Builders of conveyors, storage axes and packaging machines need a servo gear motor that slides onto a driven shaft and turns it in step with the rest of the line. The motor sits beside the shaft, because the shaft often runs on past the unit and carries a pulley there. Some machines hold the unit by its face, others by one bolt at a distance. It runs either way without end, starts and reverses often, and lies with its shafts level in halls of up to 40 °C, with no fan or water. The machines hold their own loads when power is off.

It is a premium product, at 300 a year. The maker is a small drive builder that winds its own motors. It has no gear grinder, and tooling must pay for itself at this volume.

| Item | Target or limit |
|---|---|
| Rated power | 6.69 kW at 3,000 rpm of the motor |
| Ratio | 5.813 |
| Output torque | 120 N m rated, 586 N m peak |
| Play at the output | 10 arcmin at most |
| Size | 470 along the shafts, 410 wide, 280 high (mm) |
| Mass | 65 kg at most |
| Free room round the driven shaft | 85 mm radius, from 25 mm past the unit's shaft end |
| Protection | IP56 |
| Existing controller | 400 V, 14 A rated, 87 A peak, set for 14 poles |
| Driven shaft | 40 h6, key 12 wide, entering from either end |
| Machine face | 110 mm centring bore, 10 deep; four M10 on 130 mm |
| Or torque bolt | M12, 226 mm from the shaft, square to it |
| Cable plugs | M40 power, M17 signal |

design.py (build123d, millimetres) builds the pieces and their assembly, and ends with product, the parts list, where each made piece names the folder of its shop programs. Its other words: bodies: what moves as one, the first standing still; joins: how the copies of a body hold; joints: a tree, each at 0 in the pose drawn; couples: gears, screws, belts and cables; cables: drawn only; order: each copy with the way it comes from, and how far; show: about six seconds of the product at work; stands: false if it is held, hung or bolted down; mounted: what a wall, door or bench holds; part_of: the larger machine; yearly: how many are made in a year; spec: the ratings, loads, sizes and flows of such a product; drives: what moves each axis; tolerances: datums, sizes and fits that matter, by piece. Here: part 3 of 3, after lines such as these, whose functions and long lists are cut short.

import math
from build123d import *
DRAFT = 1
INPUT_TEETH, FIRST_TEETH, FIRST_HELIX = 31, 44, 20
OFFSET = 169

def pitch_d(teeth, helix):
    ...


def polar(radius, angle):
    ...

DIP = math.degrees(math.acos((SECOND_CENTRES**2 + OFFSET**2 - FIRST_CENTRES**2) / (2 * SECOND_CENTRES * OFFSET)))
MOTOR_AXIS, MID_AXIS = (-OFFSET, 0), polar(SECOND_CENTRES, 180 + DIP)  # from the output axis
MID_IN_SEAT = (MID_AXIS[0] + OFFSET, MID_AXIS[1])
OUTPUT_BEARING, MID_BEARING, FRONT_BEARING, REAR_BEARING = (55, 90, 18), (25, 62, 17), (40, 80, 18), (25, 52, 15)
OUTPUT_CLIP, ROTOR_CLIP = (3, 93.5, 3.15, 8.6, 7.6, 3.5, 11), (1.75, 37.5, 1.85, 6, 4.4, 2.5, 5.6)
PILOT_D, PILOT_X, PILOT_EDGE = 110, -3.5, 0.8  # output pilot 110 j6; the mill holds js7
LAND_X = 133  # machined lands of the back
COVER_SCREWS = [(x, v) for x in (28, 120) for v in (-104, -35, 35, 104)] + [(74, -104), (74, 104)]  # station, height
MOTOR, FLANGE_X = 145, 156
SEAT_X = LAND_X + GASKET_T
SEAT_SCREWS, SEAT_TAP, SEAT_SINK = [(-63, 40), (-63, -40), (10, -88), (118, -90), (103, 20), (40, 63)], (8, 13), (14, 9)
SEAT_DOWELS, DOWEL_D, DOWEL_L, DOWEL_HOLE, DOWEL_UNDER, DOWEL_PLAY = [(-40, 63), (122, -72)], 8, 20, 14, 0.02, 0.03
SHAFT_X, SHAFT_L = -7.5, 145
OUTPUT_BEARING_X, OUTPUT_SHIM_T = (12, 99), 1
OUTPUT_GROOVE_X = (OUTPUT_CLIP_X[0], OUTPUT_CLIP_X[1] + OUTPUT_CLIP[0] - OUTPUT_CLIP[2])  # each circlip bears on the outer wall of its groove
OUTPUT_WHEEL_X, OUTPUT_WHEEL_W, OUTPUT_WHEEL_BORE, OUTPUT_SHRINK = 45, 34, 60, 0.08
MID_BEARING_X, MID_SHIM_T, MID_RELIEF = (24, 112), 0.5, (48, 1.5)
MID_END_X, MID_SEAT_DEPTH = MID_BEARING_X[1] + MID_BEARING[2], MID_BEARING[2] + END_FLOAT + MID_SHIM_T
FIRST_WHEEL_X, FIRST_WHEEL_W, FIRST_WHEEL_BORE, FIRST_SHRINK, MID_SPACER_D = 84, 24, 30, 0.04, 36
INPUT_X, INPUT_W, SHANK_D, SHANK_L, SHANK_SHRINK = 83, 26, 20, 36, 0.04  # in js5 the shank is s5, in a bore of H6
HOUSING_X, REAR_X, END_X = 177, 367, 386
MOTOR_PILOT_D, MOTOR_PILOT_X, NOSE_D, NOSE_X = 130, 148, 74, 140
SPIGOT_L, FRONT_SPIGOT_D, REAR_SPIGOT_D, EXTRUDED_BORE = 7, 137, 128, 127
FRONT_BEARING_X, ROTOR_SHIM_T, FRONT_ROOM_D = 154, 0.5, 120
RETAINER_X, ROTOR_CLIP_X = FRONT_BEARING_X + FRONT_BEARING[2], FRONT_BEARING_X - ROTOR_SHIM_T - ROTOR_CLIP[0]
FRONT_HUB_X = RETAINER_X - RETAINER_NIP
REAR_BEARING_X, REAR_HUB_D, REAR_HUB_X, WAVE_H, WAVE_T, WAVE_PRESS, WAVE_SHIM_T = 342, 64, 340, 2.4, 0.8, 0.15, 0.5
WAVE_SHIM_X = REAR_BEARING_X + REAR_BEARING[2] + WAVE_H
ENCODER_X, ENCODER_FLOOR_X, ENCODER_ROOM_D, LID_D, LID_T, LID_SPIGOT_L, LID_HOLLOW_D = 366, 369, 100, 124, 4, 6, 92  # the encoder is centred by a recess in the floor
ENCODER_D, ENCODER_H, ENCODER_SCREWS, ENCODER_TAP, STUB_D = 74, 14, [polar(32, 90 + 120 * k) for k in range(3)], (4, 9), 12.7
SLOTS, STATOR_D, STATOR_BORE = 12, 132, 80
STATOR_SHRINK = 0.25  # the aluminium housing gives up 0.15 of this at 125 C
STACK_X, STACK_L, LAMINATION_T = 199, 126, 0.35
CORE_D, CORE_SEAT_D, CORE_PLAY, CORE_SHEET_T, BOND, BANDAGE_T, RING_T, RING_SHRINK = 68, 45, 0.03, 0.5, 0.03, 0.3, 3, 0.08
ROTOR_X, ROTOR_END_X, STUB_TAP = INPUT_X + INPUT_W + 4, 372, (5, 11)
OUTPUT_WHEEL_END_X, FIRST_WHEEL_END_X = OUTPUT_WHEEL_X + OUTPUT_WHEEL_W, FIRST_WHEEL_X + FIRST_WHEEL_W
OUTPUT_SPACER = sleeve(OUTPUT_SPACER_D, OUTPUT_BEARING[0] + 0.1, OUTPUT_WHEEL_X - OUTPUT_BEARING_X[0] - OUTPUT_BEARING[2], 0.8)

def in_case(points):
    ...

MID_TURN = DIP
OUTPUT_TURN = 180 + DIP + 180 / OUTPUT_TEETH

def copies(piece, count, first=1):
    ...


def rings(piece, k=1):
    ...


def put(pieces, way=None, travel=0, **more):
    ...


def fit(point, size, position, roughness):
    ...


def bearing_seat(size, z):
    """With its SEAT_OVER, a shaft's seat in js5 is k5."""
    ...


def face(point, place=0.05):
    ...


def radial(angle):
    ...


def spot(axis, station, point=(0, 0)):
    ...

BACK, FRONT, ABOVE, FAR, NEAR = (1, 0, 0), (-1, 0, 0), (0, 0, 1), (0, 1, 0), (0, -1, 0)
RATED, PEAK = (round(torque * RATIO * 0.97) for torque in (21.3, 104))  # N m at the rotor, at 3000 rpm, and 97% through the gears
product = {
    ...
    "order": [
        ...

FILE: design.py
        # The rotor stands on a tube anvil, on the bare shoulder behind its core seat, so that no press force passes through a bearing's balls.
        {"group": "front end", "steps": [
            put("@rotor"), put("@front shield", FRONT, 80),  # a sleeve presses on the inner ring, through the seal's bore
            put("Rotor shim-1", FRONT, 45), put("Rotor circlip-1", FRONT, 45),  # the thickest shim that lets the circlip seat
            put("Input seal-1", FRONT, 40),  # a ring backs the shield's joint face for this step
            put("@pinion", FRONT, SHANK_L + 5),
            put(rings("Rear bearing"), BACK, 35)]},  # pressed on by its inner ring, with the rotor turned over onto the pinion's face
        {"group": "rear end", "steps": [
            put("Rear shield-1"), put("Rear O-ring-1", FRONT, 30), put("Preload shim-1", FRONT, 25), put("Wave washer-1", FRONT, 25), put("Earth terminal-1", FRONT, 25),
            put("Inner lock washer-1", FRONT, 25), put("Inner earth screw-1", FRONT, 30)]},
        {"group": "lid", "steps": [put("Encoder cover-1"), put("Cover O-ring-1", FRONT, 10)]},
        {"group": "motor", "steps": [
            put("Motor housing-1"), put("@stator", FRONT, 170),  # the housing is heated to 170 C; a rod in the pin's groove keeps the yoke's notch in line
            put("Stator pin-1", FRONT, 40),  # once all is cold and the rod is drawn
            put("@front end", FRONT, 200), put(copies("Shield screw", 4), FRONT, 40),  # a fixture guides the rotor by both ends against the pull of its magnets
            put(["Power O-ring-1", "Signal O-ring-1", "Motor rating plate-1", "Hot-surface sign-1"], ABOVE, 10),
            *[step for name in ("Power", "Signal") for step in (put(f"{name} connector-1", ABOVE, 70), put(copies(f"{name} base screw", 2, 2), ABOVE, 70),
                                                               put([f"{name} base screw-1", f"{name} base screw-4"], path=[[0, 0, 10.5], [70, 0, 0]]))],  # wired while the rear is open
            put("@rear end", BACK, 40), put(copies("Shield screw", 4, 5), BACK, 40),
            put(["Encoder body-1", "Encoder hub-1"], BACK, 30), put([*copies("Encoder screw", 3), "Hub screw-1"], BACK, 30), put("Encoder plug-1", BACK, 20),
            put("@lid", BACK, 15), put(copies("Encoder cover screw", 4), BACK, 15),
            put(["Power cap-1", "Signal cap-1"], BACK, 50), put(copies("Eye bolt", 2), ABOVE, 15)]},
        {"group": "intermediate shaft", "steps": [
            put("Pinion shaft-1"), put("First key-1", radial(MID_TURN + 180), 10), put("First wheel-1", BACK, 50), put("Intermediate spacer-1", BACK, 25),
            put(rings("Intermediate bearing", 1), FRONT, 20), put(rings("Intermediate bearing", 2), BACK, 20)]},
        {"group": "output shaft", "steps": [put("Hollow shaft-1"), put("Output key-1", radial(OUTPUT_TURN + 180), 10), put(rings("Output bearing", 2), BACK, 42)]},
        {"group": "seat", "steps": [put("Motor seat-1"), put("Intermediate shim-1", FRONT, 25)]},
        put("Case-1"), put(copies("Seat dowel", 2), BACK, 15), put("@intermediate shaft", BACK, 115),
        # The case lies on its pad, over a sleeve that backs the front inner ring and a sprung mandrel that centres the spacer and the wheel.
        put(rings("Output bearing", 1), FRONT, 40), put("Output circlip-1", FRONT, 22), put("Output spacer-1", BACK, 110),
        put("Output wheel-1", path=[[0, *polar(7, DIP)], [0, *polar(7, -DIP)], [0, 195, 0]]),  # cold; it rests on the spacer
        put("@output shaft", BACK, 145),  # both bearings guide it and its key is in the keyway before the last 24 are pressed, with about 30 kN
        put("Output shim-1", BACK, 25), put("Output circlip-2", BACK, 25), put("Output seal-1", FRONT, 18), put("Output seal-2", BACK, 18),
        # The intermediate shaft's float is gauged through the motor's bore with the seat bolted down on its gasket; the seat slides off again to change the shim.
        put("Seat gasket-1", BACK, 15), put("@seat", BACK, 30), put(copies("Seat screw", len(SEAT_SCREWS)), BACK, 40),
        put("Cover gasket-1", FAR, 10), put("End cover-1", FAR, 10), put(copies("Cover screw", len(COVER_SCREWS)), FAR, 25),
        # the motor is turned as it goes in, so that its pinion follows the helix
        put("@motor", BACK, 80, lead=-math.pi * pitch_d(INPUT_TEETH, FIRST_HELIX) / math.tan(math.radians(FIRST_HELIX)), at=spot(MOTOR_AXIS, FLANGE_X)),
        put(copies("Flange screw", 4), BACK, 250), put("Earth washer-1", NEAR, 30), put("Earth washer-2", NEAR, 30), put("Earth lock washer-1", NEAR, 30), put("Earth screw-1", NEAR, 35),
        put("Plug ring-1", NEAR, 10), put("Oil plug-1", NEAR, 15), put(copies("Plug ring", 3, 2), BACK, 10), put(copies("Oil plug", 2, 2), BACK, 15),
        put("Breather-1", BACK, 15),  # 3 litres of gear oil CLP 220 go in here, up to the level plug, and are not drawn
        put("Eye bolt-3", ABOVE, 15), put("Gearbox rating plate-1", NEAR, 10), put(copies("Drive stud", 2), (math.sin(math.radians(DRAFT)), -math.cos(math.radians(DRAFT)), 0), 10),
    ],
    "show": [{"move": {"output": 360}, "seconds": 2.5}, {"move": {"output": 180}, "seconds": 1.2}, {"move": {"output": 270}, "seconds": 0.8}, {"move": {"output": 0}, "seconds": 1.5}],
    # The faces that set the shims, the preload and the encoder's gap are each held to 0.05: the gap strays 0.2 and grows 0.2 when hot, of the 0.5 that it may.
    "tolerances": {
        "Case": {"general": "ISO 2768-mK", "datums": [[-OFFSET - 55, -55, LAND_X], [0, 0, OUTPUT_BEARING_X[1] + 9], [*in_case(SEAT_DOWELS)[0], LAND_X - 5]],
                 "features": [*[fit([0, 0, x + 9], "H6", 0.04, 1.6) for x in OUTPUT_BEARING_X], fit([*MID_AXIS, MID_BEARING_X[0] + 9], "H6", 0.04, 1.6),
                              *[fit([*p, LAND_X - 5], "JS7", 0.04, 1.6) for p in in_case(SEAT_DOWELS)], fit([PILOT_D / 2, 0, PILOT_X / 2], "js7", 0.06, 1.6),
                              face([MID_AXIS[0] + 28, MID_AXIS[1], MID_BEARING_X[0]]), face([46, 0, OUTPUT_GROOVE_X[0]], 0.1), face([46, 0, OUTPUT_GROOVE_X[1] + OUTPUT_CLIP[2]])]},
        "Motor seat": {"general": "ISO 2768-mK", "datums": [[-55, -70, 0], [*MID_IN_SEAT, -10], [*SEAT_DOWELS[0], 5]],
                       "features": [fit([*MID_IN_SEAT, -10], "H6", 0.04, 1.6), *[fit([*p, 5], "H7", 0.04, 1.6) for p in SEAT_DOWELS],
                                    fit([MOTOR_PILOT_D / 2, 0, FLANGE_X - SEAT_X - 4], "H7", 0.06, 1.6), face([*MID_IN_SEAT, MID_BEARING_X[1] + MID_SEAT_DEPTH - SEAT_X])]},
        "Pinion shaft": {"general": "ISO 2768-mK", "datums": [[14.5, 0, MID_BEARING[2]]],
                         "features": [*[bearing_seat(MID_BEARING, x - MID_BEARING_X[0]) for x in MID_BEARING_X], face([16.5, 0, FIRST_WHEEL_X - MID_BEARING_X[0]])]},

        "Input pinion": {"general": "ISO 2768-mK", "datums": [[0, 13, ROTOR_X - INPUT_X]],
                         "features": [{"at": [0, (SHANK_D + SHANK_SHRINK) / 2, ROTOR_X - INPUT_X + 5], "size": "js5"}]},
        "First wheel": {"general": "ISO 2768-mK", "datums": [[0, 25, 0]], "features": [face([0, 25, FIRST_WHEEL_W])]},
        "Intermediate spacer": {"general": "ISO 2768-mK", "datums": [[15, 0, 0]], "features": [face([15, 0, MID_BEARING_X[1] - FIRST_WHEEL_END_X])]},
        "Hollow shaft": {"general": "ISO 2768-mK", "datums": [[0, 30, OUTPUT_BEARING_X[1] - SHAFT_X]],
                         "features": [*[bearing_seat(OUTPUT_BEARING, x - SHAFT_X) for x in OUTPUT_BEARING_X], face([0, 31.5, OUTPUT_WHEEL_END_X - SHAFT_X])]},
        "Output wheel": {"general": "ISO 2768-mK", "datums": [[0, 38, 0]], "features": [face([0, 38, OUTPUT_WHEEL_W])]},
        "Output spacer": {"general": "ISO 2768-mK", "datums": [[30, 0, 0]], "features": [face([30, 0, OUTPUT_SPACER[0][-1][1]])]},
        "Front shield": {"general": "ISO 2768-mK", "datums": [[MOTOR / 2 - 2, 0, HOUSING_X - NOSE_X], [FRONT_SPIGOT_D / 2, 0, HOUSING_X - NOSE_X + 5]],
                         "features": [fit([0, 0, FRONT_BEARING_X - NOSE_X + 9], "H6", 0.03, 0.8), fit([MOTOR_PILOT_D / 2, 0, MOTOR_PILOT_X - NOSE_X + 2], "js7", 0.03, 1.6),
                                      fit([FRONT_SPIGOT_D / 2, 0, HOUSING_X - NOSE_X + 5], "js7", 0.03, 1.6), face([38, 0, FRONT_BEARING_X - NOSE_X]), face([50, 0, FRONT_HUB_X - NOSE_X])]},
        "Motor housing": {"general": "ISO 2768-mK", "datums": [[MOTOR / 2 - 3, 0, 0], [0, 0, STACK_L]],
                          "features": [*[fit([0, 0, z], "H7", 0.04, 1.6) for z in (4, STACK_L, REAR_X - HOUSING_X - 4)], face([0, MOTOR / 2 - 3, REAR_X - HOUSING_X])]},
        "Rear shield": {"general": "ISO 2768-mK", "datums": [[MOTOR / 2 - 3, 0, REAR_X - REAR_HUB_X], [REAR_SPIGOT_D / 2, 0, REAR_X - REAR_HUB_X - 5]],
                        "features": [fit([0, 0, 9], "H6", 0.03, 0.8), fit([REAR_SPIGOT_D / 2, 0, REAR_X - REAR_HUB_X - 5], "js7", 0.03, 1.6),
                                     fit([ENCODER_D / 2, 0, ENCODER_X - REAR_HUB_X + 1], "H7", 0.04, 1.6),
                                     face([24, 0, WAVE_SHIM_X + WAVE_SHIM_T - REAR_HUB_X]), face([30, 0, ENCODER_X - REAR_HUB_X])]},
        "Rotor shaft": {"general": "ISO 2768-mK", "datums": [[22, 0, RETAINER_X - ROTOR_X]],
                        "features": [bearing_seat(FRONT_BEARING, FRONT_BEARING_X - ROTOR_X), bearing_seat(REAR_BEARING, REAR_BEARING_X - ROTOR_X),
                                     face([14, 0, REAR_BEARING_X - ROTOR_X]), face([4.5, 0, ROTOR_END_X - ROTOR_X])]},
        "Stator yoke lamination": {"general": "ISO 2768-mK", "features": [{"at": [(STATOR_D + STATOR_SHRINK) / 2, 0, LAMINATION_T / 2], "size": [-0.055, 0.055]}]},  # 0.16 of shrink at the least
        "Balance ring": {"general": "ISO 2768-mK", "features": [{"at": [0, 0, RING_T / 2], "size": "JS7"}]},
    },
    "stands": False,
    "mounted": ["Case-1"],
    "part_of": "conveyor or handling axis",
    "spec": {"grams": 55000, "volts": 400, "watts": 6690, "ip": 56, "rpm": 3000, "mates": [["Case-1", "PCD 130"]], "loads": [{"joint": "output", "newton_metres": PEAK}]},  # the mass is an estimate
}
